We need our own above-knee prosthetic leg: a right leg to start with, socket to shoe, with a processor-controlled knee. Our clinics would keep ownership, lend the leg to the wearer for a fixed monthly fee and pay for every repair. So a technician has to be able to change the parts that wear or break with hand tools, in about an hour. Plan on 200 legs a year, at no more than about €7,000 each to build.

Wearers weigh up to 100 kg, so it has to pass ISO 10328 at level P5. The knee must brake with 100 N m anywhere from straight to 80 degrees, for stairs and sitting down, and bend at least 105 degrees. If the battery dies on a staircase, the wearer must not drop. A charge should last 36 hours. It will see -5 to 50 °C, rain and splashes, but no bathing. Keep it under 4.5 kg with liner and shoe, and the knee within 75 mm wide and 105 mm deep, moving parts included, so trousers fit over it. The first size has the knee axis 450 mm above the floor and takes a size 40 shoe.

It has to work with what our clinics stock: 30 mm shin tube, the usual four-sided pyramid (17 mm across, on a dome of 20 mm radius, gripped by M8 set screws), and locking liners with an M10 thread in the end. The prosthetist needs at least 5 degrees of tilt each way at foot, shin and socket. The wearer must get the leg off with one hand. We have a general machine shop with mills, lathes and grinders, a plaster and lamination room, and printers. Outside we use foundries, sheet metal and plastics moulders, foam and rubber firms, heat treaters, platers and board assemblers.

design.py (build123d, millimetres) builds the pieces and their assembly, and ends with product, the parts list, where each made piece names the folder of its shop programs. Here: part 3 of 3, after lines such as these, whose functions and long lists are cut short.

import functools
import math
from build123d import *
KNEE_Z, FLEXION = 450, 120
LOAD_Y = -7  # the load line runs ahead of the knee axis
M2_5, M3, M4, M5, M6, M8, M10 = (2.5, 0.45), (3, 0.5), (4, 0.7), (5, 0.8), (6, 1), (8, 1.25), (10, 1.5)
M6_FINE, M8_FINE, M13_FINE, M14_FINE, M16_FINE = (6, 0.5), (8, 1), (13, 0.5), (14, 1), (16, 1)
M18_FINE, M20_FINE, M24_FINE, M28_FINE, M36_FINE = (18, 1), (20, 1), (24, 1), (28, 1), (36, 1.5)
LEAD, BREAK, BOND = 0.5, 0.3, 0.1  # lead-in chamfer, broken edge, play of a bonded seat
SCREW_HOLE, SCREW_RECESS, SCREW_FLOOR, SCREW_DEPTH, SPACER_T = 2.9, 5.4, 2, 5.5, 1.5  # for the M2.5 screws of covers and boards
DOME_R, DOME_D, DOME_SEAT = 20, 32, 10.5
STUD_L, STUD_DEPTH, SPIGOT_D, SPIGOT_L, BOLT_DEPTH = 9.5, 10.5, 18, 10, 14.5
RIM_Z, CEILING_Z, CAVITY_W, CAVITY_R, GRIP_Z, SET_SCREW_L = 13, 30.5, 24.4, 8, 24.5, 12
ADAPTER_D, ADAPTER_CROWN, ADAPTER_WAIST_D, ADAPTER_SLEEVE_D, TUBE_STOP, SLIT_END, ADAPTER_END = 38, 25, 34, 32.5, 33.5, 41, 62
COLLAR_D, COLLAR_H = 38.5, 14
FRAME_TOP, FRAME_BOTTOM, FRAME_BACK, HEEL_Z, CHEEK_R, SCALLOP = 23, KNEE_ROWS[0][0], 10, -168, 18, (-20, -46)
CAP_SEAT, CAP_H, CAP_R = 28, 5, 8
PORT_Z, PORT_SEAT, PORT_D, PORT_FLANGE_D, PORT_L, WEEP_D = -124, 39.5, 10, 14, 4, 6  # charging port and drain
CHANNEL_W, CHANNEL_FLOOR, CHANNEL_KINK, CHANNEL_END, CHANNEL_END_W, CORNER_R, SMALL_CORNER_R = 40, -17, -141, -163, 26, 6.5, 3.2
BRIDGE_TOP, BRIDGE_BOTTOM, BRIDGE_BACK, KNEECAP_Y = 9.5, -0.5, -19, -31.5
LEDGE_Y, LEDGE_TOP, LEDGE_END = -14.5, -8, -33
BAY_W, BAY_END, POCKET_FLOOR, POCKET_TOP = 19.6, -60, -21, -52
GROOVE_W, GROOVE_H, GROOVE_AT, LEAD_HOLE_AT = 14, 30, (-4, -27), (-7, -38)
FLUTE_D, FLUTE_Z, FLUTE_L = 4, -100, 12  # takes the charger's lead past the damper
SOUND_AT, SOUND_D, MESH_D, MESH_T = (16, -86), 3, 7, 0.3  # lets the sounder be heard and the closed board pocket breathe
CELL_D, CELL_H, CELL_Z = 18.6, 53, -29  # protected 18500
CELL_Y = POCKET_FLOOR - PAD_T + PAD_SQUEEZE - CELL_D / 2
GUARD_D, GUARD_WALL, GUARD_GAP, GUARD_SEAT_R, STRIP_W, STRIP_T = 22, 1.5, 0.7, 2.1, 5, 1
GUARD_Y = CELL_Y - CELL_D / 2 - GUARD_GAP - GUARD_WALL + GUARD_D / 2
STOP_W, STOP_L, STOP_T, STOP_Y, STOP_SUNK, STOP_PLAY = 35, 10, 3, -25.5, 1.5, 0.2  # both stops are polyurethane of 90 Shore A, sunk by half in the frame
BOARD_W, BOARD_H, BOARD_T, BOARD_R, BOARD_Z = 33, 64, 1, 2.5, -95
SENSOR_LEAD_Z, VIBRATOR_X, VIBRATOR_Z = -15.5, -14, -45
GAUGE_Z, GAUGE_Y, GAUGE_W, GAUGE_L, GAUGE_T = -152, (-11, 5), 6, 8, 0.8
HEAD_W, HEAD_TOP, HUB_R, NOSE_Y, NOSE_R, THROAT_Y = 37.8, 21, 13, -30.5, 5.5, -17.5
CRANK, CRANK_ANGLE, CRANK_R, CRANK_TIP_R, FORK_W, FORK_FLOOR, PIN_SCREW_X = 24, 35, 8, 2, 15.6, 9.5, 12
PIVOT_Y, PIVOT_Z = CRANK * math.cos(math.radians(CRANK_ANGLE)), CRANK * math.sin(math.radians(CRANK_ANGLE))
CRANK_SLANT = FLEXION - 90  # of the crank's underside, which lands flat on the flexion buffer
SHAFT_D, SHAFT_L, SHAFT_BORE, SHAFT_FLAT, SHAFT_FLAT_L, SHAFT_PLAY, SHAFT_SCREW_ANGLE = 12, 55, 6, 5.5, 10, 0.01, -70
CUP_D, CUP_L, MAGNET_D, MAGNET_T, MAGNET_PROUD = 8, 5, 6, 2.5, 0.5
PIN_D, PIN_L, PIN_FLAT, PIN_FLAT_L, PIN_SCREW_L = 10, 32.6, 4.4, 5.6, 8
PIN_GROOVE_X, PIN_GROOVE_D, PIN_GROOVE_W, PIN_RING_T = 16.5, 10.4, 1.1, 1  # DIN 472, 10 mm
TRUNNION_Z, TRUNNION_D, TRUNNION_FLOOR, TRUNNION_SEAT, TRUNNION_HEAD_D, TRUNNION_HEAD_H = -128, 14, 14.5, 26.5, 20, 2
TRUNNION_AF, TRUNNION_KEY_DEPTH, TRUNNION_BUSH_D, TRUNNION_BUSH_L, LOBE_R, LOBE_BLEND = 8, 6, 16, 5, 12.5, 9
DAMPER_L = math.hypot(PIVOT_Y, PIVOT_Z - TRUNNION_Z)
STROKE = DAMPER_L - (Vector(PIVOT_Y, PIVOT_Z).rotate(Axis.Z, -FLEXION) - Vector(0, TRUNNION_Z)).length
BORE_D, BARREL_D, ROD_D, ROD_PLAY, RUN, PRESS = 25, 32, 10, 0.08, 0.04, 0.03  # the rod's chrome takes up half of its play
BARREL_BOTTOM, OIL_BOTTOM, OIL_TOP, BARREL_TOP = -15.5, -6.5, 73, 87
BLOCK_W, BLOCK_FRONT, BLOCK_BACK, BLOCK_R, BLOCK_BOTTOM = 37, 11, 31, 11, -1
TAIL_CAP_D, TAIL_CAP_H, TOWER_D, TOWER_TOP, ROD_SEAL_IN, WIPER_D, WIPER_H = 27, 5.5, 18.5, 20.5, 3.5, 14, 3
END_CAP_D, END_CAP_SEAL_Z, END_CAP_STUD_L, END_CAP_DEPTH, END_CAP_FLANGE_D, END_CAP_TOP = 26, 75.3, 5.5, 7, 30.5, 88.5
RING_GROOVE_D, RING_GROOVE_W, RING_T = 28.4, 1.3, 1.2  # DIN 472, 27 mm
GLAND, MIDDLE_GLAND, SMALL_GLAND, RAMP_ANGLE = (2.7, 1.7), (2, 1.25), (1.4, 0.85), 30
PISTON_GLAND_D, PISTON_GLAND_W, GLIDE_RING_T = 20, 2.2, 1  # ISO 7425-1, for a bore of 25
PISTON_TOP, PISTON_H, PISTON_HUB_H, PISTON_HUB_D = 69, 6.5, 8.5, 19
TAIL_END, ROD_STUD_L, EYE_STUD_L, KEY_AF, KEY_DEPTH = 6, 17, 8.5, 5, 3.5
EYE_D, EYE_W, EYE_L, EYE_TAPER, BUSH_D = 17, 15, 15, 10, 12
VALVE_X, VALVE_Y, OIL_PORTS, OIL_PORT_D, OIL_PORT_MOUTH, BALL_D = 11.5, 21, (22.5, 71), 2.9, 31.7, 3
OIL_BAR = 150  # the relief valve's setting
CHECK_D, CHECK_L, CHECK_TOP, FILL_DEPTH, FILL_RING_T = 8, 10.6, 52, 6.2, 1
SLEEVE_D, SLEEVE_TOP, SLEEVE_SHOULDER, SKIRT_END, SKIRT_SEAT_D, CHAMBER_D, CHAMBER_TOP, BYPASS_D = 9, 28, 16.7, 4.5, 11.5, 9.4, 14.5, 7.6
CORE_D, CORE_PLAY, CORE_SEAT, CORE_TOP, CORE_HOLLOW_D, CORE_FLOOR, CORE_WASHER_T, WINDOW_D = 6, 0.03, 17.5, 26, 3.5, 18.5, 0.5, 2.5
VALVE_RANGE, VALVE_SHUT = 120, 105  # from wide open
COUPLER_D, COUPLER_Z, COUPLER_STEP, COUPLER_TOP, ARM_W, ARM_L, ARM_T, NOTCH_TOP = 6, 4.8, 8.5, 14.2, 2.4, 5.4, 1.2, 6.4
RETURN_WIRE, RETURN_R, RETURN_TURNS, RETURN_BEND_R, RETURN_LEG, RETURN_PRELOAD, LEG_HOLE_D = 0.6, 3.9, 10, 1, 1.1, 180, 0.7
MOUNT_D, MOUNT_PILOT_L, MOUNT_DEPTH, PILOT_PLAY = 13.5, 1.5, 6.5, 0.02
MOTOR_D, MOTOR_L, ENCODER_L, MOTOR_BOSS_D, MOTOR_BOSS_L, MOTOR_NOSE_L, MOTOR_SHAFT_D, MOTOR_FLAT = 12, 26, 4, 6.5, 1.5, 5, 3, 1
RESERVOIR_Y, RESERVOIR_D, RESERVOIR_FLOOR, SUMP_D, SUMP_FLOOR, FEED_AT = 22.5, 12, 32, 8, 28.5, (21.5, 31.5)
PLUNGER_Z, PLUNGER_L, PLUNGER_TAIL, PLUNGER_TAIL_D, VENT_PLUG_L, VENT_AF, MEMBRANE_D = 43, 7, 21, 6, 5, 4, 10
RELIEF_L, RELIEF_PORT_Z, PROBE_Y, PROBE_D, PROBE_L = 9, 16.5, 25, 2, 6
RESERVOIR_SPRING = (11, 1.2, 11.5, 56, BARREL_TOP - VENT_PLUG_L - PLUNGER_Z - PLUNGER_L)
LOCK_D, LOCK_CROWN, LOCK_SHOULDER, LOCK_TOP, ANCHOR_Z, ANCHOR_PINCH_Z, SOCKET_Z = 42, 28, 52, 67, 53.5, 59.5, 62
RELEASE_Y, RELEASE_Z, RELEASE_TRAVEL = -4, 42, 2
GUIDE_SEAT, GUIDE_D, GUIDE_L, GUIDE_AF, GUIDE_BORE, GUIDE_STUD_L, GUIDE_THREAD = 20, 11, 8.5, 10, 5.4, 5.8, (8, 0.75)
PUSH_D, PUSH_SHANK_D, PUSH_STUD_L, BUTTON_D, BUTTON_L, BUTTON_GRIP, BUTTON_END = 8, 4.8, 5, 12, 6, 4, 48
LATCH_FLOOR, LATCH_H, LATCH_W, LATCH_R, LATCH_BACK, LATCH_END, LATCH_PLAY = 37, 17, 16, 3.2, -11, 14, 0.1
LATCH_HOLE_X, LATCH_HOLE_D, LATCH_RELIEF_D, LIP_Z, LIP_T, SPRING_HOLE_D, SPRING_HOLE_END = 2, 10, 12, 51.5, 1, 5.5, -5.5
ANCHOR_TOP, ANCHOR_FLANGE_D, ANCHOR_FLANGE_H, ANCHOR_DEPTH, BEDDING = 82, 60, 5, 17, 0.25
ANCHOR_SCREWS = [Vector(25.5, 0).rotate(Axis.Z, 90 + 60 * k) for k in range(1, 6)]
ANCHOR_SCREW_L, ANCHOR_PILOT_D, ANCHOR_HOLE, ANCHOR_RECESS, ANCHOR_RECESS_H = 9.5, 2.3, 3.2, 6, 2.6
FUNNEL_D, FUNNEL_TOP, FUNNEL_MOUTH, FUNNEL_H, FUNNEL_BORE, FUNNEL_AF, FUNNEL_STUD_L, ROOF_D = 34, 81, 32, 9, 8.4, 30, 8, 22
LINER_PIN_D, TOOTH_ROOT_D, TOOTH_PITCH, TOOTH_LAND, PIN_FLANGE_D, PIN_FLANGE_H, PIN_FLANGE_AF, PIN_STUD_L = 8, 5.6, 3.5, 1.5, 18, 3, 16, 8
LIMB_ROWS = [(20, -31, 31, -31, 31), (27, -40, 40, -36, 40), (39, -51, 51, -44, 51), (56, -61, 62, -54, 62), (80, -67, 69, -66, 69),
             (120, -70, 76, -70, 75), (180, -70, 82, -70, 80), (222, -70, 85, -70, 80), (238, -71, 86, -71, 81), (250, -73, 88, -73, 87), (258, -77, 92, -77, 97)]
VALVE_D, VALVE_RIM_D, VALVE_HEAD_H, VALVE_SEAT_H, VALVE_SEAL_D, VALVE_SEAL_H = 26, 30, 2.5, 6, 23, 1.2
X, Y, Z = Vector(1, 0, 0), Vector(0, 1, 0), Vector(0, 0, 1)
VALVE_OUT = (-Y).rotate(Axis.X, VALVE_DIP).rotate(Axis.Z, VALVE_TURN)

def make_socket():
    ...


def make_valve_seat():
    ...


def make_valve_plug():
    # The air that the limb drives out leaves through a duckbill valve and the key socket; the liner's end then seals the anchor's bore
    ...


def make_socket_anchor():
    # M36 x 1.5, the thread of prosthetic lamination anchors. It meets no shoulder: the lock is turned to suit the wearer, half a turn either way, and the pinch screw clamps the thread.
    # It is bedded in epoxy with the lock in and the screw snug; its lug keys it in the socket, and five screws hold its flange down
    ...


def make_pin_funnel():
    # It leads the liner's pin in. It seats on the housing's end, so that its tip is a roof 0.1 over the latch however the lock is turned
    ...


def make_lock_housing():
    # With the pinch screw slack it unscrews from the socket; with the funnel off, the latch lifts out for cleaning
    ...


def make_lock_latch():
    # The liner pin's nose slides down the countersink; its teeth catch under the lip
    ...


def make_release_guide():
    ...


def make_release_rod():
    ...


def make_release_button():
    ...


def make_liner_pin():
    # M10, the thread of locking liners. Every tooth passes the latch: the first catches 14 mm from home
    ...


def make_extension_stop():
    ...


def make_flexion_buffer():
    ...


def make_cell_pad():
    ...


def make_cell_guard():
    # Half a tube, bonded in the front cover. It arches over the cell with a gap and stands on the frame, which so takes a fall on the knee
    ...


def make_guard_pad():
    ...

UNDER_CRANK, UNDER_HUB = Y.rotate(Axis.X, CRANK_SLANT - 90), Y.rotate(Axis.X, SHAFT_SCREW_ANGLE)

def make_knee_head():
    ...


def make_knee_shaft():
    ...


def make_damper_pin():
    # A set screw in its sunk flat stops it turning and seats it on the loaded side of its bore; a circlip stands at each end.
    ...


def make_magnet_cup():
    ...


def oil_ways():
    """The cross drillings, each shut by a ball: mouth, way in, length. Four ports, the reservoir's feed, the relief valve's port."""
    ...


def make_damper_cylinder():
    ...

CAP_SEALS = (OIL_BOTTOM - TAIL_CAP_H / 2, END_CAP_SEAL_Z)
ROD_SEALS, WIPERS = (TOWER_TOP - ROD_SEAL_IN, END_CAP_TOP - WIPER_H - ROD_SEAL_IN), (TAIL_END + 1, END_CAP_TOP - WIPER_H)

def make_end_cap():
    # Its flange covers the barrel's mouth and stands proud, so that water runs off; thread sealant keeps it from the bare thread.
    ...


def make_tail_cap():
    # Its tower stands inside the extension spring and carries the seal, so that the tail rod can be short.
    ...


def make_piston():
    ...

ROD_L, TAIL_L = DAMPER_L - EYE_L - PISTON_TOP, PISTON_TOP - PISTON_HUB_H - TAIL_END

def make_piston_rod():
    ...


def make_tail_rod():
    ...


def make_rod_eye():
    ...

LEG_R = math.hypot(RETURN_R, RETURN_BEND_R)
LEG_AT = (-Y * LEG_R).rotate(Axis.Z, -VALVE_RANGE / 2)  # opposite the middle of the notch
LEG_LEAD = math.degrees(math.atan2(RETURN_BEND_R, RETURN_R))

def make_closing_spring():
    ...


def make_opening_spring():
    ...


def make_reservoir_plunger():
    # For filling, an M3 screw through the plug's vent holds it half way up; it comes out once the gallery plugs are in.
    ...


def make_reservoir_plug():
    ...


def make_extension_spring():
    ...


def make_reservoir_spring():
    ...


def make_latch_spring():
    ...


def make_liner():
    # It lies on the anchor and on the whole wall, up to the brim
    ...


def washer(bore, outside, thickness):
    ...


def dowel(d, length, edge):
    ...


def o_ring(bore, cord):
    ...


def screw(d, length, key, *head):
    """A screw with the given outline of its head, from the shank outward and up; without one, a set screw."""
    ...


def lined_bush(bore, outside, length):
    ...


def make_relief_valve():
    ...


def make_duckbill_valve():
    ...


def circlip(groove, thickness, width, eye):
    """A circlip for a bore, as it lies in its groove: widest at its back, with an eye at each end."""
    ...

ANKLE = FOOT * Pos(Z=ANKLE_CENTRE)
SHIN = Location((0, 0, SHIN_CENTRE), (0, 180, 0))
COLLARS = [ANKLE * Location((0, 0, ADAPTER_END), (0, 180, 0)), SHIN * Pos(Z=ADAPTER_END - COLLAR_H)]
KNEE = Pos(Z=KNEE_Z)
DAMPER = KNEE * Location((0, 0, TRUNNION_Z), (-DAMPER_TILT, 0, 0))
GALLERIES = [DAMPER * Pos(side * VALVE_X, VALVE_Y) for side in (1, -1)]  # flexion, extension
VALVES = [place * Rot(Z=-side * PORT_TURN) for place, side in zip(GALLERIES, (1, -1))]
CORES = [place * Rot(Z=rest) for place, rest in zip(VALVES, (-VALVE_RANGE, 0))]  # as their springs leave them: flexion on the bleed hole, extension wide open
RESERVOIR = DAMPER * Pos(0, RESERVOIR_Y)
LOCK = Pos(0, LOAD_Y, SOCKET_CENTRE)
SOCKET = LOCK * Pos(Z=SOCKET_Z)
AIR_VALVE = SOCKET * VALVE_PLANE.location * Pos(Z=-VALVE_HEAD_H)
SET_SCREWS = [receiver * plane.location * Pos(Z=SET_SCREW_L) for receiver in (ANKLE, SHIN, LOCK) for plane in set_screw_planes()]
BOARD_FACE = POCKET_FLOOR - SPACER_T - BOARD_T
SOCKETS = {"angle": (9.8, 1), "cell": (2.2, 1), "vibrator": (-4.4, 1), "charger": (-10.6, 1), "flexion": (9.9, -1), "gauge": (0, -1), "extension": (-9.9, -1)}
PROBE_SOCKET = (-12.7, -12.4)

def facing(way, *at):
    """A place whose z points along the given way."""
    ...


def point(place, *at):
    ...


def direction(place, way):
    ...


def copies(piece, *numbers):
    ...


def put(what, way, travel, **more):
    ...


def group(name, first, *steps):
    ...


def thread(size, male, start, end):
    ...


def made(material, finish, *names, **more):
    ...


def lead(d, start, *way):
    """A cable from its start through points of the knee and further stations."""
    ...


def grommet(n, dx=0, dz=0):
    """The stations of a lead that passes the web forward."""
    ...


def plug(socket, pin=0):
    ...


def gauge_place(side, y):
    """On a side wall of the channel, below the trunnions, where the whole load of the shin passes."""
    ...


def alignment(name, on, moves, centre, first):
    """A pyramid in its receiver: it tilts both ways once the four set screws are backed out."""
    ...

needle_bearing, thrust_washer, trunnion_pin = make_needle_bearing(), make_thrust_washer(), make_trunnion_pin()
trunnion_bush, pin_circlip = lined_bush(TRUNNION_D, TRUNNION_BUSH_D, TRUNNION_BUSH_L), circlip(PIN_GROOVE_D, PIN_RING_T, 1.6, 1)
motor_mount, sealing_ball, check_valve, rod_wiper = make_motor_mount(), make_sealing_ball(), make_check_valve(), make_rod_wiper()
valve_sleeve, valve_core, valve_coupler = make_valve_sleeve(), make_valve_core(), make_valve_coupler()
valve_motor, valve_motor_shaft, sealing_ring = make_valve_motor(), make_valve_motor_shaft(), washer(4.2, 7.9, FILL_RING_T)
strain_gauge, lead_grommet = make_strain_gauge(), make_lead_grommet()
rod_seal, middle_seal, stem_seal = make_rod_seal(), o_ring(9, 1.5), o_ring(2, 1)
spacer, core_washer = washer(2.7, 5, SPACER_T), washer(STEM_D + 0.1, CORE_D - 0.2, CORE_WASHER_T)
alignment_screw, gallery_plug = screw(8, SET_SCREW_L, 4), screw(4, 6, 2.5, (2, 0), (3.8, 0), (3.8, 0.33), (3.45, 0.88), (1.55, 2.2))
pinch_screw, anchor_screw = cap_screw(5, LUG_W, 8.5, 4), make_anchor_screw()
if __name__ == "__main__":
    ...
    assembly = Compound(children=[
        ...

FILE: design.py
        KNEE * facing(-Y, 0, POCKET_FLOOR, CELL_Z) * make_cell_pad(),  # Cell pad-1
        KNEE * Pos(0, CELL_Y, CELL_Z - CELL_H / 2) * dowel(CELL_D, CELL_H, LEAD),  # Battery-1
        KNEE * Pos(0, GUARD_Y, CELL_Z - CELL_H / 2) * make_cell_guard(),  # Cell guard-1
        KNEE * facing(-Y, 0, CELL_Y - CELL_D / 2 - GUARD_GAP + STRIP_T, CELL_Z) * make_guard_pad(),  # Guard pad-1
        KNEE * facing(Y, VIBRATOR_X, CHANNEL_FLOOR, VIBRATOR_Z) * dowel(8, 2.7, 0.2),  # Vibrator-1
        *[gauge_place(side, y) * strain_gauge for side in (1, -1) for y in GAUGE_Y],  # Strain gauge
        KNEE * Pos(Z=BRIDGE_TOP - STOP_SUNK) * make_extension_stop(),  # Extension stop-1
        KNEE * facing(-Y, 0, LEDGE_Y - STOP_SUNK + STOP_T, 0) * make_flexion_buffer(),  # Flexion buffer-1
        *[KNEE * facing(X * side, side * CHANNEL_W / 2, 0, 0) * needle_bearing for side in (1, -1)],  # Needle bearing
        *[KNEE * facing(X * -side, side * CHANNEL_W / 2, 0, 0) * thrust_washer for side in (1, -1)],  # Thrust washer
        KNEE * make_knee_head(),  # Knee head-1
        KNEE * Rot(X=SHAFT_SCREW_ANGLE) * Rot(Y=90) * make_knee_shaft(),  # Knee shaft-1
        KNEE * facing(UNDER_HUB, 0, 0, 0) * Pos(Z=SHAFT_FLAT + 6) * screw(6, 6, 3),  # Shaft screw-1
        KNEE * facing(X, SHAFT_L / 2, 0, 0) * make_magnet_cup(),  # Magnet cup-1
        KNEE * facing(-X, SHAFT_L / 2 + MAGNET_PROUD, 0, 0) * dowel(MAGNET_D, MAGNET_T, 0.2),  # Encoder magnet-1
        KNEE * Location((0, PIVOT_Y, PIVOT_Z), (CRANK_SLANT - 90, 90, 0)) * make_damper_pin(),  # Damper pin-1
        KNEE * facing(UNDER_CRANK, PIN_SCREW_X, PIVOT_Y, PIVOT_Z) * Pos(Z=PIN_FLAT + PIN_SCREW_L) * screw(5, PIN_SCREW_L, 2.5),  # Pin screw-1
        *[KNEE * facing(X * -side, side * (PIN_GROOVE_X + PIN_GROOVE_W), PIVOT_Y, PIVOT_Z) * pin_circlip for side in (1, -1)],  # Pin circlip
        *[KNEE * facing(X * side, side * TRUNNION_SEAT, 0, TRUNNION_Z) * trunnion_pin for side in (1, -1)],  # Trunnion pin
        DAMPER * make_damper_cylinder(),  # Damper cylinder-1
        *[DAMPER * facing(X * side, side * TRUNNION_FLOOR, 0, 0) * trunnion_bush for side in (1, -1)],  # Trunnion bush
        DAMPER * make_tail_cap(),  # Tail cap-1
        DAMPER * make_end_cap(),  # End cap-1
        DAMPER * Pos(Z=CAP_SEALS[0]) * o_ring(23.5, 2),  # Tail cap seal-1
        DAMPER * Pos(Z=CAP_SEALS[1]) * o_ring(22.5, 2),  # End cap seal-1
        *[DAMPER * Location((0, 0, z), (turn, 0, 0)) * rod_seal for z, turn in zip(ROD_SEALS, (0, 180))],  # Rod seal
        *[DAMPER * place * rod_wiper for place in (Location((0, 0, WIPERS[0] + WIPER_H), (180, 0, 0)), Pos(Z=WIPERS[1]))],  # Rod wiper
        DAMPER * Pos(Z=OIL_BOTTOM - TAIL_CAP_H - RING_GROOVE_W) * circlip(RING_GROOVE_D, RING_T, 2.8, 2),  # Snap ring-1
        DAMPER * Pos(Z=PISTON_TOP) * make_piston(),  # Piston-1
        DAMPER * Pos(Z=PISTON_TOP - PISTON_H / 2) * o_ring(19.5, 1.8),  # Piston seal-1
        DAMPER * Pos(Z=PISTON_TOP - (PISTON_H + PISTON_GLAND_W) / 2) * washer(BORE_D - 2 * GLIDE_RING_T, BORE_D, PISTON_GLAND_W - 0.1),  # Glide ring-1
        DAMPER * Pos(Z=PISTON_TOP) * make_piston_rod(),  # Piston rod-1
        DAMPER * Pos(Z=TAIL_END) * make_tail_rod(),  # Tail rod-1
        DAMPER * facing(X, 0, 0, DAMPER_L) * make_rod_eye(),  # Rod eye-1
        DAMPER * facing(X, -EYE_W / 2, 0, DAMPER_L) * lined_bush(PIN_D, BUSH_D, EYE_W),  # Eye bush-1
        DAMPER * Pos(Z=OIL_BOTTOM) * make_extension_spring(),  # Extension spring-1
        *[place * valve_sleeve for place in VALVES],  # Valve sleeve
        *[place * Pos(Z=SLEEVE_SHOULDER + MIDDLE_GLAND[0] / 2) * middle_seal for place in VALVES],  # Sleeve seal
        *[place * valve_core for place in CORES],  # Valve core
        *[place * Pos(Z=CORE_SEAT - CORE_WASHER_T) * core_washer for place in VALVES],  # Core washer
        *[place * Pos(Z=CORE_SEAT - CORE_WASHER_T - SMALL_GLAND[0] / 2) * stem_seal for place in VALVES],  # Stem seal
        *[place * valve_coupler for place in CORES],  # Valve coupler
        CORES[0] * Rot(Z=90 - LEG_LEAD) * make_closing_spring(),  # Closing spring-1
        CORES[1] * Rot(Z=90 + LEG_LEAD) * make_opening_spring(),  # Opening spring-1
        *[place * Pos(Z=BLOCK_BOTTOM) * valve_motor for place in GALLERIES],  # Valve motor
        *[place * Pos(Z=BLOCK_BOTTOM) * valve_motor_shaft for place in CORES],  # Valve motor shaft
        *[place * motor_mount for place in GALLERIES],  # Motor mount
        DAMPER * Pos(0, PROBE_Y, BLOCK_BOTTOM) * dowel(PROBE_D, PROBE_L, BREAK),  # Oil probe-1
        *[place * Location((0, 0, CHECK_TOP - CHECK_L / 2), (turn, 0, 0)) * check_valve for place, turn in zip(GALLERIES, (0, 180))],  # Check valve
        *[place * Pos(Z=BARREL_TOP) * sealing_ring for place in GALLERIES],  # Sealing ring
        *[place * Pos(Z=BARREL_TOP + FILL_RING_T) * gallery_plug for place in GALLERIES],  # Gallery plug
        *[DAMPER * Pos(mouth + way * (BALL_D / 2 + LEAD)) * sealing_ball for mouth, way, _ in oil_ways()],  # Sealing ball
        RESERVOIR * Pos(Z=SUMP_FLOOR) * make_relief_valve(),  # Relief valve-1

        RESERVOIR * Pos(Z=PLUNGER_Z) * make_reservoir_plunger(),  # Reservoir plunger-1
        RESERVOIR * Pos(Z=PLUNGER_Z + PLUNGER_L / 2) * middle_seal,  # Plunger seal-1
        RESERVOIR * Pos(Z=PLUNGER_Z + PLUNGER_L) * make_reservoir_spring(),  # Reservoir spring-1
        RESERVOIR * Pos(Z=BARREL_TOP) * make_reservoir_plug(),  # Reservoir plug-1
        RESERVOIR * Pos(Z=BARREL_TOP) * dowel(MEMBRANE_D, MESH_T, 0.05),  # Reservoir vent-1
        LOCK * make_lock_housing(),  # Lock housing-1
        LOCK * make_lock_latch(),  # Lock latch-1
        LOCK * facing(X, -LATCH_END, 0, RELEASE_Z) * make_latch_spring(),  # Latch spring-1
        LOCK * facing(X, GUIDE_SEAT, RELEASE_Y, RELEASE_Z) * make_release_guide(),  # Release guide-1
        LOCK * facing(X, LATCH_END, RELEASE_Y, RELEASE_Z) * make_release_rod(),  # Release rod-1
        LOCK * facing(X, BUTTON_END - BUTTON_L, RELEASE_Y, RELEASE_Z) * make_release_button(),  # Release button-1
        LOCK * make_socket_anchor(),  # Socket anchor-1
        *[LOCK * Pos(at + Z * (ANCHOR_TOP - ANCHOR_RECESS_H)) * anchor_screw for at in ANCHOR_SCREWS],  # Anchor screw
        LOCK * make_pin_funnel(),  # Pin funnel-1
        LOCK * make_liner_pin(),  # Liner pin-1
        SOCKET * make_liner(),  # Liner-1
        SOCKET * make_socket(),  # Socket-1
        AIR_VALVE * make_valve_seat(),  # Valve seat-1
        AIR_VALVE * Pos(Z=-VALVE_SEAL_H / 2) * o_ring(20, 1.5),  # Plug seal-1
        AIR_VALVE * make_valve_plug(),  # Valve plug-1
        AIR_VALVE * Pos(Z=-VALVE_SEAT_H) * make_duckbill_valve(),  # Duckbill valve-1
    ])

    up, down = direction(DAMPER, Z), direction(DAMPER, -Z)
    empty, full = RESERVOIR_FLOOR - PLUNGER_Z, RESERVOIR_SPRING[-1] - PLUNGER_TAIL
    valve_names, chambers = ("flexion valve", "extension valve"), [point(DAMPER, 0, ROD_D / 2 + 2, z) for z in OIL_PORTS]
    shut = dict(zip(valve_names, (VALVE_RANGE - VALVE_SHUT, VALVE_SHUT)))
    alloy, hardened, stainless, bronze, brass, acetal = "aluminium 7075-T6", "stainless steel 420", "stainless steel 303", "phosphor bronze", "brass C360", "acetal (POM)"
    gear_motor = "coreless gear motor 12 mm, 3 V 0.5 W, 36:1 in two stages, back-drivable, closed case with M6 x 0.5 nose, with Hall encoder"

    def set_screw_steps(first):
        return [put(f"Alignment screw-{n}", direction(SET_SCREWS[n - 1], Z), SET_SCREW_L + 2) for n in range(first, first + 4)]

    product = {
        "name": "Above-knee prosthetic leg with microprocessor hydraulic knee",
        "yearly": 200,
        "pieces": {
            **made("PA12", "#e6d6ac paint", "Socket"),
            **made("PVC", "white plastic", "Valve seat", threads=[thread(M20_FINE, False, 0, -VALVE_SEAT_H)]),
            **made(acetal, "#8a4a2c plastic", "Valve plug", threads=[thread(M20_FINE, True, 0, -VALVE_SEAT_H)]),
            **made("aluminium 6061-T6", "#0c0e10 anodised", "Socket anchor", threads=[thread(M36_FINE, False, ANCHOR_Z, ANCHOR_Z + ANCHOR_DEPTH)]),
            **made(alloy, "aluminium", "Pin funnel", threads=[thread(M24_FINE, True, LOCK_TOP, LOCK_TOP - FUNNEL_STUD_L)]),
            **made(alloy, "#161b20 anodised", "Lock housing",
                   threads=[thread(M36_FINE, True, LOCK_TOP, LOCK_SHOULDER), thread(M24_FINE, False, LOCK_TOP, LOCK_TOP - FUNNEL_STUD_L - 2),
                            thread(GUIDE_THREAD, False, (GUIDE_SEAT, RELEASE_Y, RELEASE_Z), (LATCH_END, RELEASE_Y, RELEASE_Z))]),
            **made(hardened, "stainless steel", "Lock latch", threads=[thread(M4, False, (LATCH_END, RELEASE_Y, RELEASE_Z), (LATCH_END - PUSH_STUD_L - 1, RELEASE_Y, RELEASE_Z))]),
            **made(brass, "nickel", "Release guide", threads=[thread(GUIDE_THREAD, True, 0, -GUIDE_STUD_L)]),
            **made("alloy steel 42CrMo4", "nickel", "Release rod", threads=[thread(M4, True, 0, -PUSH_STUD_L)]),
            **made(acetal, "black plastic", "Thrust washer"),
            **made(hardened, "stainless steel", "Liner pin", threads=[thread(M10, True, ANCHOR_TOP, ANCHOR_TOP + PIN_STUD_L)]),
            **made(hardened, "stainless steel", "Knee pyramid", threads=[thread(M18_FINE, True, DOME_SEAT, DOME_SEAT - STUD_L)]),
            **made(hardened, "stainless steel", "Foot pyramid", "Tube adapter", "Damper pin"),
            **made("aluminium 6061-T6", "#161b20 anodised", "Clamp collar"),
            **made(alloy, "#161b20 anodised", "Release button"),
            **made(alloy, "aluminium", "Shin tube", "Cell guard", "Magnet cup"),
            **made(alloy, "#8d9492 paint", "Knee frame",
                   threads=[thread(M18_FINE, False, FRAME_BOTTOM, FRAME_BOTTOM + STUD_DEPTH),
                            *(thread(M16_FINE, False, (side * TRUNNION_SEAT, 0, TRUNNION_Z), (side * CHANNEL_W / 2, 0, TRUNNION_Z)) for side in (1, -1))]),
            **made("PA12", "#a2aaa5 paint", "Front cover"),
            **made("PA12", "#595a58 paint", "Calf cover", "Inner side cap", "Outer side cap"),
            **made("FR4", "green plastic", "Main board", "Angle board"),
            **made("foam", "black foam", "Cell pad", "Guard pad"),
            **made("TPU", "black rubber", "Extension stop", "Flexion buffer"),
            **made(alloy, "#161b20 anodised", "Knee head", threads=[thread(M18_FINE, False, (0, LOAD_Y, HEAD_TOP), (0, LOAD_Y, HEAD_TOP - STUD_DEPTH))]),
            **made("bearing steel 100Cr6", "steel", "Knee shaft"),
            **made(hardened, "stainless steel", "Trunnion pin", threads=[thread(M16_FINE, True, 0, CHANNEL_W / 2 - TRUNNION_SEAT)]),
            **made(alloy, "#4a4c4e anodised", "Damper cylinder",
                   threads=[thread(M14_FINE, False, (0, RESERVOIR_Y, BARREL_TOP), (0, RESERVOIR_Y, BARREL_TOP - VENT_PLUG_L - 1.5)),
                            thread(M28_FINE, False, BARREL_TOP, BARREL_TOP - END_CAP_DEPTH),
                            *(thread(M13_FINE, False, (side * VALVE_X, VALVE_Y, BLOCK_BOTTOM), (side * VALVE_X, VALVE_Y, BLOCK_BOTTOM + MOUNT_DEPTH)) for side in (1, -1))]),
            **made(bronze, "bronze", "End cap", threads=[thread(M28_FINE, True, BARREL_TOP, BARREL_TOP - END_CAP_STUD_L)]),
            **made(bronze, "bronze", "Tail cap", "Piston", "Valve sleeve"),
            **made(stainless, "stainless steel", "Motor mount",
                   threads=[thread(M13_FINE, True, BLOCK_BOTTOM + MOUNT_PILOT_L, SKIRT_END), thread(M6_FINE, False, BLOCK_BOTTOM + MOTOR_BOSS_L, SKIRT_END)]),
            **made("alloy steel 42CrMo4", "chrome", "Piston rod", threads=[thread(M6, True, 2 - PISTON_HUB_H, -ROD_STUD_L), thread(M8_FINE, True, ROD_L, ROD_L + EYE_STUD_L)]),
            **made("alloy steel 42CrMo4", "chrome", "Tail rod", threads=[thread(M6, False, TAIL_L, TAIL_L + PISTON_HUB_H - ROD_STUD_L - 2)]),
            **made(alloy, "aluminium", "Rod eye", threads=[thread(M8_FINE, False, (0, -EYE_L, 0), (0, -BUSH_D / 2, 0))]),
            **made(stainless, "stainless steel", "Valve core"),
            **made(brass, "brass", "Valve coupler", "Reservoir plunger"),
            **made(brass, "brass", "Reservoir plug", threads=[thread(M14_FINE, True, 0, -VENT_PLUG_L)]),
            **made("spring steel", "steel", "Extension spring", "Closing spring", "Opening spring"),
            **made("stainless steel 304", "stainless steel", "Reservoir spring", "Latch spring", "Timing shim"),
            **made("phenolic laminate", "black plastic", "Keel"),
            **made("foam", "#d9b48f plastic", "Foot shell"),
            "Shoe": {"bought": "laced sports shoe, size 40", "material": "rubber", "finish": "white plastic", "grams": 320},
            "Sock": {"bought": "ankle sock", "material": "fabric", "finish": "white fabric", "grams": 20},
            "Liner": {"bought": "transfemoral locking liner, 3 mm silicone, M10 cap", "material": "silicone", "finish": "light grey plastic", "grams": 330,
                      "threads": [thread(M10, False, LIMB_ROWS[0][0], LIMB_ROWS[0][0] + PIN_STUD_L + 1)]},
            "Needle bearing": {"bought": "drawn cup needle bearing HK1208, 12 x 16 x 8", "material": "steel", "finish": "steel", "grams": 4},
            "Check valve": {"bought": "insert check valve 8 x 10.6, 280 bar, 0.4 bar at 3.5 l/min", "material": "stainless steel", "finish": "stainless steel", "grams": 2},
            "Relief valve": {"bought": f"screw-in relief valve M6, opens at {OIL_BAR} bar", "material": "stainless steel", "finish": "stainless steel", "grams": 2,
                             "threads": [thread(M6, True, 0, -RELIEF_L)]},
            "Duckbill valve": {"bought": "duckbill check valve 4 x 5, flange 6", "material": "silicone", "finish": "#8a4a2c plastic"},
            "Rod wiper": {"bought": "press-in rod wiper 10 x 14 x 3", "material": "rubber NBR", "finish": "black rubber"},
            "Rod seal": {"bought": "hydraulic rod seal, U-cup 10 x 14 x 3.2, polyurethane 93 Shore A, 400 bar", "material": "TPU", "finish": "blue plastic"},
            "Glide ring": {"bought": "piston seal ring 25 x 20 x 2.2 to ISO 7425-1, carbon-filled PTFE, 400 bar", "material": "PTFE", "finish": "black plastic", "flexible": True},
            "Trunnion bush": {"bought": "wrapped plain bush 14 x 16 x 5, bronze-backed, PTFE-lined", "material": bronze, "finish": "bronze"},
            "Eye bush": {"bought": "wrapped plain bush 10 x 12 x 15, bronze-backed, PTFE-lined", "material": bronze, "finish": "bronze"},
            "Reservoir vent": {"bought": "breather membrane patch 10 x 0.3 on a polyester backing, watertight, self-adhesive", "material": "PET", "finish": "white plastic"},
            "Lead grommet": {"bought": "slit oval cable grommet for a slot of 10 x 5", "material": "silicone", "finish": "black rubber"},
            "Sound vent": {"bought": "acoustic vent patch 7 x 0.3, water-repellent polyester mesh, self-adhesive", "material": "PET", "finish": "black plastic"},
            "Core washer": {"bought": "PTFE thrust washer 2.1 x 5.8 x 0.5", "material": "PTFE", "finish": "white plastic"},
            "Oil probe": {"bought": "NTC temperature sensor 10 k, sealed probe 2 x 6", "material": "stainless steel", "finish": "stainless steel", "grams": 0.1},
            "Snap ring": {"bought": "DIN 472 circlip 27 x 1.2, stainless", "material": "stainless spring steel 301", "finish": "stainless steel", "grams": 1.6, "flexible": True},
            "Pin circlip": {"bought": "DIN 472 circlip 10 x 1, stainless", "material": "stainless spring steel 301", "finish": "stainless steel", "grams": 0.3, "flexible": True},
            "Valve motor": {"bought": gear_motor, "material": "steel", "finish": "zinc steel", "grams": 14, "threads": [thread(M6_FINE, True, MOTOR_BOSS_L, MOTOR_NOSE_L)]},
            "Valve motor shaft": {"bought": gear_motor, "material": "steel", "finish": "steel", "grams": 0.5},
            "Battery": {"bought": "lithium-ion cell 18500, 3.7 V 2 Ah, with protection circuit, thermistor and plug", "material": "steel", "finish": "blue plastic", "grams": 36},
            "Vibrator": {"bought": "coin vibrator 8 x 2.7, 3 V 0.2 W", "material": "steel", "finish": "stainless steel", "grams": 1},
            "Strain gauge": {"bought": "foil strain gauge sensor, half bridge 1000 ohm, encapsulated", "material": "polyimide", "finish": "orange plastic", "grams": 0.1},
            "Charging port": {"bought": "magnetic charging connector, 2 poles, 5 V 1 A", "material": "PC", "finish": "black plastic", "grams": 2},
            "Encoder magnet": {"bought": "MAGNET 6x2.5"},
            "Sealing ball": {"bought": "BALL 3"},
            "Tail cap seal": {"bought": "ORING 23.5x2", "material": "rubber NBR"},
            "End cap seal": {"bought": "ORING 22.5x2", "material": "rubber NBR"},
            "Piston seal": {"bought": "ORING 19.5x1.8", "material": "rubber NBR"},  # it stands still under the glide ring, and presses it out
            "Stem seal": {"bought": "ORING 2x1", "material": "rubber NBR"},
            "Sleeve seal": {"bought": "ORING 9x1.5", "material": "rubber NBR"},
            "Plunger seal": {"bought": "ORING 9x1.5", "material": "rubber NBR"},
            "Plug seal": {"bought": "ORING 20x1.5", "material": "silicone"},
            "Cross pin": {"bought": "ISO2338 4x28"},
            "Anchor screw": {"bought": "TAPPING 2.9x9.5", "finish": "stainless steel"},
            "Foot dowel": {"bought": "ISO2338 3x8"},
            "Foot bolt": {"bought": "ISO4762 M10x30"},
            "Foot washer": {"bought": "heavy washer DIN 6340, 10.5 x 28 x 4, zinc plated", "material": "steel", "finish": "zinc steel"},
            "Pinch screw": {"bought": "ISO4762 M5x25"},
            "Alignment screw": {"bought": "ISO4026 M8x12"},
            "Shaft screw": {"bought": "ISO4026 M6x6"},
            "Gallery plug": {"bought": "ISO7380 M4x6"},
            "Sealing ring": {"bought": "copper sealing washer DIN 7603 A, 4 x 8 x 1", "material": "copper", "finish": "copper"},
            "Pin screw": {"bought": "ISO4026 M5x8"},
            "Cover screw": {"bought": "ISO7380 M2.5x6", "finish": "stainless steel"},
            "Board screw": {"bought": "ISO7380 M2.5x6", "finish": "stainless steel"},
            **{name: {"bought": "nylon spacer 2.7 x 5 x 1.5", "material": "PA6", "finish": "white plastic"} for name in ("Board spacer", "Sensor spacer")},
        },
        "bodies": {
            "foot": ["Shoe-1", "Sock-1", "Foot shell-1", "Keel-1", "Foot pyramid-1", "Foot dowel-1", "Foot washer-1", "Foot bolt-1"],
            "ankle": ["Tube adapter-1", "Clamp collar-1", "Pinch screw-1"],
            "tube": ["Shin tube-1", "Tube adapter-2", "Clamp collar-2", "Pinch screw-2"],
            "shin": ["Knee frame-1", "Knee pyramid-1", "Front cover-1", "Calf cover-1", "Inner side cap-1", "Outer side cap-1", "Charging port-1", "Main board-1", "Angle board-1",
                     "Cell pad-1", "Battery-1", "Cell guard-1", "Guard pad-1", "Vibrator-1", "Sound vent-1", "Extension stop-1", "Flexion buffer-1", "Timing shim-1", "Cross pin-1",
                     *copies("Cover screw", *range(1, 11)), *copies("Board spacer", *range(1, 5)), *copies("Board screw", *range(1, 7)), *copies("Lead grommet", *range(1, 6)),
                     *copies("Strain gauge", *range(1, 5)), *(f"{piece}-{n}" for piece in ("Needle bearing", "Thrust washer", "Trunnion pin", "Sensor spacer") for n in (1, 2))],
            "head": ["Knee head-1", "Knee pyramid-2", "Timing shim-2", "Cross pin-2", "Knee shaft-1", "Shaft screw-1", "Magnet cup-1", "Encoder magnet-1", "Damper pin-1", "Pin screw-1",
                     *copies("Pin circlip", 1, 2)],
            "cylinder": ["Damper cylinder-1", "Tail cap-1", "Tail cap seal-1", "Snap ring-1", "End cap-1", "End cap seal-1", "Extension spring-1", "Closing spring-1", "Opening spring-1",
                         "Oil probe-1", "Relief valve-1", "Reservoir spring-1", "Reservoir plug-1", "Reservoir vent-1", *copies("Sealing ball", *range(1, 7)),
                         *(f"{piece}-{n}" for n in (1, 2)
                           for piece in ("Rod seal", "Rod wiper", "Valve sleeve", "Sleeve seal", "Stem seal", "Core washer", "Motor mount", "Valve motor", "Check valve",
                                         "Gallery plug", "Sealing ring", "Trunnion bush"))],
            "plunger": ["Reservoir plunger-1", "Plunger seal-1"],
            "rod": ["Piston rod-1", "Piston-1", "Piston seal-1", "Glide ring-1", "Tail rod-1", "Rod eye-1", "Eye bush-1"],
            **{name: [f"Valve core-{n}", f"Valve coupler-{n}", f"Valve motor shaft-{n}"] for n, name in enumerate(valve_names, 1)},
            "lock": ["Lock housing-1", "Pin funnel-1", "Latch spring-1", "Release guide-1"],
            "thigh": ["Socket-1", "Socket anchor-1", "Pinch screw-3", *copies("Anchor screw", *range(1, 6)), "Valve seat-1", "Plug seal-1", "Valve plug-1", "Duckbill valve-1"],
            "latch": ["Lock latch-1", "Release rod-1", "Release button-1"],
            "liner": ["Liner pin-1", "Liner-1"],
            **{f"set screw {n}": [f"Alignment screw-{n}"] for n in range(1, 13)},
        },
        "joins": [
            ["Foot shell-1", "Keel-1", "overmould"], ["Foot dowel-1", "Keel-1", "press"],
            ["Tube adapter-2", "Shin tube-1", "clamp"],  # slackened, it turns on the tube as the lower one does
            ["Cross pin-1", "Knee frame-1", "press"], ["Cross pin-2", "Knee head-1", "press"], ["Eye bush-1", "Rod eye-1", "press"],
            ["Rod wiper-1", "Tail cap-1", "press"], ["Rod wiper-2", "End cap-1", "press"], ["Duckbill valve-1", "Valve plug-1", "press"],
            ["Magnet cup-1", "Knee shaft-1", "glue"], ["Encoder magnet-1", "Magnet cup-1", "glue"], ["Release button-1", "Release rod-1", "glue"],
            ["Valve seat-1", "Socket-1", "glue"], ["Socket anchor-1", "Socket-1", "glue"],
            ["Cell guard-1", "Front cover-1", "glue"], ["Guard pad-1", "Cell guard-1", "glue"], ["Reservoir vent-1", "Reservoir plug-1", "glue"],
            ["Charging port-1", "Calf cover-1", "glue"], ["Oil probe-1", "Damper cylinder-1", "glue"], *([f"Valve coupler-{n}", f"Valve core-{n}", "glue"] for n in (1, 2)),
            *([copy, "Knee frame-1", "glue"] for copy in ("Extension stop-1", "Flexion buffer-1", "Cell pad-1", "Vibrator-1", "Sound vent-1", *copies("Strain gauge", *range(1, 5)))),
            *([copy, "Knee frame-1", "press"] for copy in (*copies("Needle bearing", 1, 2), *copies("Lead grommet", *range(1, 6)))),
            *([copy, "Damper cylinder-1", "press"] for piece in ("Valve sleeve", "Check valve", "Trunnion bush") for copy in copies(piece, 1, 2)),
            *([copy, "Damper cylinder-1", "press"] for copy in copies("Sealing ball", *range(1, 7))),  # each hole's mouth is then peened over its ball
            ["Knee pyramid-1", "Knee frame-1", "glue"], ["Knee pyramid-2", "Knee head-1", "glue"],
            ["Rod eye-1", "Piston rod-1", "glue"], ["Tail rod-1", "Piston rod-1", "glue"], ["Reservoir plug-1", "Damper cylinder-1", "glue"],
            ["Release rod-1", "Lock latch-1", "glue"], ["Release guide-1", "Lock housing-1", "glue"], ["Liner pin-1", "Liner-1", "glue"],
            ["End cap-1", "Damper cylinder-1", "glue"], ["Pin funnel-1", "Lock housing-1", "glue"], *([copy, "Knee frame-1", "glue"] for copy in copies("Trunnion pin", 1, 2)),
            *([f"Motor mount-{n}", other, "glue"] for n in (1, 2) for other in ("Damper cylinder-1", f"Valve motor-{n}")),
            ["Snap ring-1", "Damper cylinder-1", "snap"], *([copy, "Knee head-1", "snap"] for copy in copies("Pin circlip", 1, 2)),
            *([f"Clamp collar-{n}", f"Tube adapter-{n}", "clamp"] for n in (1, 2)),
        ],
        "joints": [
            *alignment("foot alignment", "foot", "ankle", ANKLE, 1),
            # It turns only while Pinch screw-1 is slack; that screw has no joint of its own
            {"name": "toe-out", "type": "hinge", "on": "ankle", "moves": "tube", "at": point(ANKLE, 0, 0, ADAPTER_END - COLLAR_H), "axis": [0, 0, 1], "holds_by": ["Tube adapter-1", "Shin tube-1"]},
            *alignment("shin alignment", "tube", "shin", SHIN, 5),
            {"name": "knee", "type": "hinge", "on": "shin", "moves": "head", "at": point(KNEE), "axis": [-1, 0, 0], "range": [0, FLEXION], "holds_by": "load"},
            {"name": "damper swing", "type": "hinge", "on": "shin", "moves": "cylinder", "at": point(DAMPER), "axis": [1, 0, 0]},
            {"name": "damper stroke", "type": "slide", "on": "cylinder", "moves": "rod", "at": point(DAMPER, 0, 0, OIL_TOP), "axis": down, "range": [0, STROKE]},
            *({"name": name, "type": "hinge", "on": "cylinder", "moves": name, "at": point(place, 0, 0, OIL_PORTS[0]), "axis": axis, "range": [0, VALVE_RANGE]}
              for name, place, axis in zip(valve_names, VALVES, (up, down))),
            {"name": "reservoir", "type": "slide", "on": "cylinder", "moves": "plunger", "at": point(RESERVOIR, 0, 0, PLUNGER_Z), "axis": up, "range": [empty, full], "holds_by": "load"},
            *alignment("socket alignment", "head", "lock", LOCK, 9),
            # It turns only while Pinch screw-3 is slack; that screw has no joint of its own
            {"name": "socket rotation", "type": "screw", "on": "lock", "moves": "thigh", "at": point(LOCK, 0, 0, ANCHOR_PINCH_Z), "axis": [0, 0, 1], "pitch": M36_FINE[1],
             "range": [-180, 180], "after": {"release": RELEASE_TRAVEL}, "holds_by": ["Socket anchor-1", "Lock housing-1"]},
            {"name": "release", "type": "slide", "on": "lock", "moves": "latch", "at": point(LOCK, GUIDE_SEAT, RELEASE_Y, RELEASE_Z), "axis": [-1, 0, 0], "range": [0, RELEASE_TRAVEL]},
            # The latch holds it until the button is pressed. Only the pin's length is guided; beyond that the limb leads it
            {"name": "doff", "type": "slide", "on": "thigh", "moves": "liner", "at": point(LOCK, 0, 0, LOCK_TOP), "axis": [0, 0, 1], "range": [0, 240], "comes_out": True, "holds_by": "hand",
             "after": {"release": RELEASE_TRAVEL}},
        ],
        "loops": [{"between": ["rod", "head"], "at": point(KNEE, 0, PIVOT_Y, PIVOT_Z), "axis": [1, 0, 0]}],
        "stops": [
            {"joint": "knee", "at": 0, "between": ["Knee head-1", "Extension stop-1"]},
            {"joint": "knee", "at": FLEXION, "between": ["Knee head-1", "Flexion buffer-1"]},
            *({"joint": name, "at": end, "between": [f"Valve coupler-{n}", f"Valve sleeve-{n}"]} for n, name in enumerate(valve_names, 1) for end in (0, VALVE_RANGE)),
            {"joint": "reservoir", "at": empty, "between": ["Reservoir plunger-1", "Damper cylinder-1"]},
            {"joint": "reservoir", "at": full, "between": ["Reservoir plunger-1", "Reservoir plug-1"]},
            {"joint": "release", "at": 0, "between": ["Lock latch-1", "Lock housing-1"]},
            {"joint": "release", "at": RELEASE_TRAVEL, "between": ["Release rod-1", "Release guide-1"]},
            {"joint": "doff", "at": 0, "between": ["Liner-1", "Socket anchor-1"]},
        ],
        "springs": [
            {"copy": "Extension spring-1", "from": ["cylinder", point(DAMPER, 0, 0, OIL_BOTTOM)], "to": ["rod", point(DAMPER, 0, 0, PISTON_TOP - PISTON_H)]},
            *({"copy": copy, "from": ["cylinder", point(sleeve, LEG_AT.X, LEG_AT.Y, CHAMBER_TOP + RETURN_LEG)], "to": [name, point(core, 0, LEG_R, COUPLER_Z + ARM_T - RETURN_LEG)]}
              for copy, name, sleeve, core in zip(("Closing spring-1", "Opening spring-1"), valve_names, VALVES, CORES)),
            {"copy": "Reservoir spring-1", "from": ["plunger", point(RESERVOIR, 0, 0, PLUNGER_Z + PLUNGER_L)], "to": ["cylinder", point(RESERVOIR, 0, 0, BARREL_TOP - VENT_PLUG_L)]},
            {"copy": "Latch spring-1", "from": ["lock", point(LOCK, -LATCH_END, 0, RELEASE_Z)], "to": ["latch", point(LOCK, SPRING_HOLE_END, 0, RELEASE_Z)]},
        ],
        # The wearer's hip moves the knee; the controller moves only the two valves that brake it. Each motor gives 1.2 N mm, 2.1 at stall, through 36:1 at 80%.
        "drives": [{"joint": name, "by": [f"Valve motor-{n}", f"Valve motor shaft-{n}"], "rated": 0.035, "peak": 0.06, "speed": 900} for n, name in enumerate(valve_names, 1)],
        # VBUS   5 V, 1 A at most, from the charging port by J4: 0.3 A to the charger, which the cell's thermistor stops outside 0 to 45 C, and the rest to VSYS
        # VBAT   3.7 V from the cell by its socket BT1 and a 1.1 A polyfuse
        # VSYS   from VBAT by a MOSFET, or from VBUS while the charger is plugged in, 1.1 A at the peak: motor bridges, vibrator and the two rails below
        # VSENSE 3.3 V 30 mA, switched off when the leg lies still: amplifiers, encoders, gauges, oil probe, angle board
        # VKEEP  VSYS behind a diode, with 0.22 F in reserve for the alarm; its regulator gives +3V3, 6 mA: processor and radio, inertial unit, sounder
        # Valve motors and their encoders: the two bridges of the TB6612 and four inputs, six-core leads to J5 and J7, 0.5 A each at stall
        # Angle board: I2C, four cores to J1. Gauges: a toe and a heel bridge, each with its amplifier, J6. Oil probe: two cores to J8. Vibrator: low-side switch, two cores to J3
        # There is no stop button. Without current, or when the watchdog resets the processor, the bridges float and the springs turn both valves onto their stops:
        # stiff in flexion, free in extension. The encoders take their zeros there. The firmware is not among the programs
        "cables": [
            *(lead(0.9, ["shin", point(KNEE, SOCKETS["cell"][0] + 1.5 * pin, -24.5, CELL_Z - CELL_H / 2), [0, 0, -1]], plug("cell", pin)) for pin in (-1, 0, 1)),
            lead(1.4, ["shin", point(KNEE, CAP_SEAT + SPACER_T - 0.8, GROOVE_AT[0], SENSOR_LEAD_Z), [-0.3, 0, -1]], (27, -6, -30), (22, *LEAD_HOLE_AT), (17, -9.5, -44), (15, -12.5, -53),
                 *grommet(1), plug("angle")),
            lead(1, ["shin", point(KNEE, VIBRATOR_X, CHANNEL_FLOOR + 2, VIBRATOR_Z - 4), [0, 0, -1]], (-12.5, -14.2, -54.5), *grommet(2, 2.2), (-8, -24, -59), plug("vibrator")),
            lead(1.4, ["shin", point(KNEE, -2, PORT_SEAT - PORT_L - 0.7, PORT_Z), [-1, 0, 0]], (-13, 34.5, -120), (-20.5, 26, -110), (-20.4, FRAME_BACK, FLUTE_Z), (-18.5, -3, FLUTE_Z + 3),
                 (-17.5, -10, -80), (-15.5, -12.5, -62), *grommet(2, -1), plug("charger")),
            # The four gauges share one plug, so their leads share one way
            *(lead(0.9, ["shin", point(gauge_place(side, y), 0, 0, GAUGE_T), direction(gauge_place(side, y), Z)], *across, (13 + k, -15 + side / 2, -147), (12 + k, -15 + side / 2, -138),
                   *grommet(3, k - 0.5, side / 2), (7, -27.5 - k, -134 + side / 2), plug("gauge", side * (k + 1)))
              for k, y in enumerate(GAUGE_Y) for side, across in ((1, []), (-1, [(-9, -13 + k, -156), (7, -15 + k, -155)]))),
            *(lead(1.8, ["cylinder", point(place, 0, -MOTOR_D / 2, BLOCK_BOTTOM + ENCODER_L / 2 - MOTOR_L), direction(DAMPER, -Y)], (side * 10, 0, -154), (side * 10.5, -12.5, -149),
                   (side * 11.3, -14.4, -140), *grommet(n, dz=-2.6), plug(name.split()[0]))
              for name, place, n, side in zip(valve_names, GALLERIES, (3, 4), (1, -1))),
            lead(0.9, ["cylinder", point(DAMPER, 0, PROBE_Y, BLOCK_BOTTOM), down], (-2, 18, -152), (-8, 4, -157), (-13, -13, -149), (-13, -15, -138), *grommet(4, dz=1), (-13, -28, -128),
                 ["shin", point(KNEE, PROBE_SOCKET[0], BOARD_FACE - 4, BOARD_Z + PROBE_SOCKET[1]), [0, 1, 0]]),
        ],
        # Seals are really stretched or folded into their grooves, the tail rod is drawn tight once both caps guide it, each return spring is wound up as its coupler goes on,
        # the oil is filled and bled before the gallery plugs go in, the grommets are packed with putty that stays soft, and the front cover and the side caps
        # go on over a bead of silicone
        "order": [
            *(group(f"valve {n}", f"Valve sleeve-{n}", put(f"Sleeve seal-{n}", up, 15), put(f"Stem seal-{n}", up, 15), put(f"Core washer-{n}", up, 15), put(f"Valve core-{n}", up, 20),
                    put(spring, down, 12), put(f"Valve coupler-{n}", down, 12)) for n, spring in ((1, "Closing spring-1"), (2, "Opening spring-1"))),
            *(group(f"cap {n}", f"{cap}-1", put(f"Rod seal-{n}", up, 10), put(f"{cap} seal-1", down, 10), put(f"Rod wiper-{n}", way, 25))
              for n, cap, way in ((1, "Tail cap", down), (2, "End cap", up))),
            group("plunger", "Reservoir plunger-1", put("Plunger seal-1", up, 8)),
            group("piston", "Piston-1", put("Piston seal-1", up, 8), put("Glide ring-1", up, 8), put("Piston rod-1", up, 20), put("Tail rod-1", down, 15)),
            group("damper", "Damper cylinder-1", put(copies("Check valve", 1, 2), down, 70), put("@valve 1", down, 48), put("@valve 2", down, 48), put(copies("Motor mount", 1, 2), down, 25),
                  *(put(f"Sealing ball-{n}", direction(DAMPER, -way), 6) for n, (_, way, _) in enumerate(oil_ways(), 1)), put("Trunnion bush-1", X, 8), put("Trunnion bush-2", -X, 8),
                  put("Relief valve-1", up, 70), put("@plunger", up, 50), put("Reservoir spring-1", up, 45), put("Reservoir plug-1", up, 15),
                  put("@cap 1", down, 40), put("Snap ring-1", down, 6), put("Extension spring-1", up, 100), put("@piston", up, 90), put("@cap 2", up, 70),
                  put(copies("Sealing ring", 1, 2), up, 15), put(copies("Gallery plug", 1, 2), up, 15), put("Reservoir vent-1", up, 10),
                  put("Rod eye-1", up, 12), put("Eye bush-1", X, 15), *(put([f"Valve motor-{n}", f"Valve motor shaft-{n}"], down, 30) for n in (1, 2)), put("Oil probe-1", down, 38)),
            group("knee head", "Knee head-1", put("Timing shim-2", Z, 5), put("Knee pyramid-2", Z, 12), put("Cross pin-2", -X, 36)),
            group("knee shaft", "Knee shaft-1", put("Magnet cup-1", X, 8), put("Encoder magnet-1", X, 5)),
            group("front cover", "Front cover-1", put("Cell guard-1", Y, 25), put("Guard pad-1", Y, 25)),
            group("calf cover", "Calf cover-1", put("Charging port-1", Y, 10)),
            group("knee", "Knee frame-1", put("Timing shim-1", -Z, 5), put("Knee pyramid-1", -Z, 12), put("Cross pin-1", -X, 40), put("Needle bearing-1", X, 12), put("Needle bearing-2", -X, 12),
                  put("Extension stop-1", Z, 20), put("Flexion buffer-1", Y, 40),
                  put(copies("Strain gauge", 1, 2, 3, 4), Y, 30), put(["Vibrator-1", "Sound vent-1"], Y, 45), put(copies("Thrust washer", 1, 2), Y, 35), put("@knee head", Z, 40),
                  put("@knee shaft", X, 60), put("Shaft screw-1", UNDER_HUB, 40), put("@damper", Y, 50), put("Trunnion pin-1", X, 18), put("Trunnion pin-2", -X, 18),
                  put("Pin circlip-2", -X, 6), put("Damper pin-1", X, 50), put("Pin circlip-1", X, 6), put("Pin screw-1", UNDER_CRANK, 14),
                  put("@calf cover", Y, 35), put(copies("Cover screw", 3, 4, 5, 6), Y, 35), put(copies("Lead grommet", 1, 2, 3, 4), -Y, 22),
                  put(copies("Board spacer", 1, 2, 3, 4), -Y, 22), put("Main board-1", -Y, 22), put(copies("Board screw", 1, 2, 3, 4), -Y, 25), put("Cell pad-1", -Y, 22), put("Battery-1", -Y, 22),
                  put(copies("Sensor spacer", 1, 2), X, 5), put("Angle board-1", X, 5), put(copies("Board screw", 5, 6), X, 10), put("Lead grommet-5", X, 12),
                  put("@front cover", -Y, 25), put(copies("Cover screw", 1, 2), -Y, 18),
                  put("Inner side cap-1", X, 8), put(copies("Cover screw", 7, 8), X, 12), put("Outer side cap-1", -X, 8), put(copies("Cover screw", 9, 10), -X, 12)),
            group("liner", "Liner-1", put("Liner pin-1", -Z, 12)),
            group("latch", "Lock latch-1", put("Latch spring-1", -X, 10)),
            group("shell", "Socket-1", put("Socket anchor-1", Z, 300), put(copies("Anchor screw", *range(1, 6)), Z, 300)),
            group("air valve", "Valve plug-1", put("Duckbill valve-1", -VALVE_OUT, 8)),
            group("socket", "Lock housing-1", put("@latch", Z, 35), put("Pin funnel-1", Z, 15), put("@shell", Z, 30), put("Pinch screw-3", X, 35),
                  *(put(copy, VALVE_OUT, 15) for copy in ("Valve seat-1", "Plug seal-1", "@air valve")),
                  put("@liner", Z, 320, aside={"Lock latch-1": [-RELEASE_TRAVEL, 0, 0]}), put("Release guide-1", X, 10), put("Release rod-1", X, 25), put("Release button-1", X, 8)),
            *(group(f"adapter {n}", f"Tube adapter-{n}", put(f"Clamp collar-{n}", direction(place, Z), 16), put(f"Pinch screw-{n}", direction(COLLARS[n - 1], X), 35)) for n, place in ((1, ANKLE), (2, SHIN))),
            {"put": ["Keel-1"]}, put("Foot shell-1", -Z, 100),
            put("Foot dowel-1", Z, 8), put("Foot pyramid-1", Z, 20), put("Foot washer-1", -Z, 60), put("Foot bolt-1", -Z, 90),
            put("@adapter 1", Z, 20), *set_screw_steps(1), put("Shin tube-1", Z, 32), put("@adapter 2", Z, 32),
            put("@knee", Z, 20), *set_screw_steps(5), put("@socket", Z, 20), *set_screw_steps(9),
            {"put": ["Sock-1"], "in_place": "opened"}, {"put": ["Shoe-1"], "in_place": "tied"},  # both are pulled on over the toes
        ],
        "show": [
            {"move": {"knee": 15, "flexion valve": 45}, "seconds": 0.5}, {"move": {"knee": 0, "flexion valve": VALVE_RANGE}, "seconds": 0.5},
            {"move": {"knee": 57, "flexion valve": 80}, "seconds": 0.6}, {"move": {"knee": 0, "flexion valve": 50, "extension valve": 60}, "seconds": 0.6},
            {"move": {"knee": 110, "extension valve": 0}, "seconds": 1.6}, {"move": {"release": RELEASE_TRAVEL}, "seconds": 0.4}, {"move": {"release": 0}, "seconds": 0.3},
            {"move": {"knee": 0, "flexion valve": 0}, "seconds": 1.5},
        ],
        "carries": [{"on": ["Socket anchor-1"], "newtons": 2240}],  # ISO 10328 proof load P5, for a wearer of 100 kg

        "tolerances": {
            "Damper cylinder": {"general": "ISO 2768-mK", "datums": [[0, BLOCK_BACK - 1, BARREL_TOP], [BORE_D / 2, 0, PLUNGER_Z]],
                                "features": [{"at": [BORE_D / 2, 0, PLUNGER_Z], "size": "H8", "ra": 0.4}, {"at": [0, RESERVOIR_Y + RESERVOIR_D / 2, PLUNGER_Z], "size": "H8", "ra": 0.8},
                                             *({"at": [d / 2, 0, z], "size": "H8", "position": 0.04} for d, z in zip((TAIL_CAP_D, END_CAP_D), CAP_SEALS)),
                                             *({"at": [side * (VALVE_X + d / 2), VALVE_Y, z], "size": "H7"} for side in (1, -1)
                                               for d, z in ((SLEEVE_D, CORE_TOP), (CHECK_D, CHECK_TOP - CHECK_L / 2), (SKIRT_SEAT_D, CHAMBER_TOP), (MOUNT_D, BLOCK_BOTTOM + 1))),
                                             *({"at": [side * (TRUNNION_FLOOR + 2), TRUNNION_BUSH_D / 2, 0], "size": "H7"} for side in (1, -1))]},
            "Valve sleeve": {"general": "ISO 2768-fH", "datums": [[-5.2, 0, SKIRT_END], [(SLEEVE_D + PRESS) / 2, 0, CORE_TOP]],
                             "features": [{"at": [(SLEEVE_D + PRESS) / 2, 0, CORE_TOP], "size": "js7"}, {"at": [CORE_D / 2, 0, CORE_TOP], "size": "H7", "ra": 0.8}]},
            "Motor mount": {"general": "ISO 2768-fH", "datums": [[0, 5, SKIRT_END], [0, (MOUNT_D - PILOT_PLAY) / 2, BLOCK_BOTTOM + LEAD]],
                            "features": [{"at": [0, (MOUNT_D - PILOT_PLAY) / 2, BLOCK_BOTTOM + LEAD], "size": "js7"},
                                         {"at": [0, MOTOR_BOSS_D / 2, BLOCK_BOTTOM + 1], "size": "H7", "position": 0.02}]},
            "Valve core": {"general": "ISO 2768-fH", "datums": [[2, 0, CORE_SEAT], [(CORE_D - CORE_PLAY) / 2, 0, CORE_TOP - 1]],
                           "features": [{"at": [(CORE_D - CORE_PLAY) / 2, 0, CORE_TOP - 1], "size": "h6", "ra": 0.4}]},
        },
        "spec": {
            "grams": 3400,
            "volts": 3.7, "watts": 0.16, "run_hours": 36, "celsius": [-5, 50],
            "loads": [{"joint": "knee", "newton_metres": 100}, {"in": "Damper cylinder-1", "bar": OIL_BAR}],
            # Bending drives the oil from under the piston through one throttle to its top; straightening drives it back through the other.
            "flows": [{"of": "oil", "bar": OIL_BAR, "in": chambers[k], "out": chambers[1 - k], "open": {**shut, valve_names[k]: wide}, "shut": shut, "bore": 2}
                      for k, wide in enumerate((VALVE_RANGE, 0))],
        },
    }
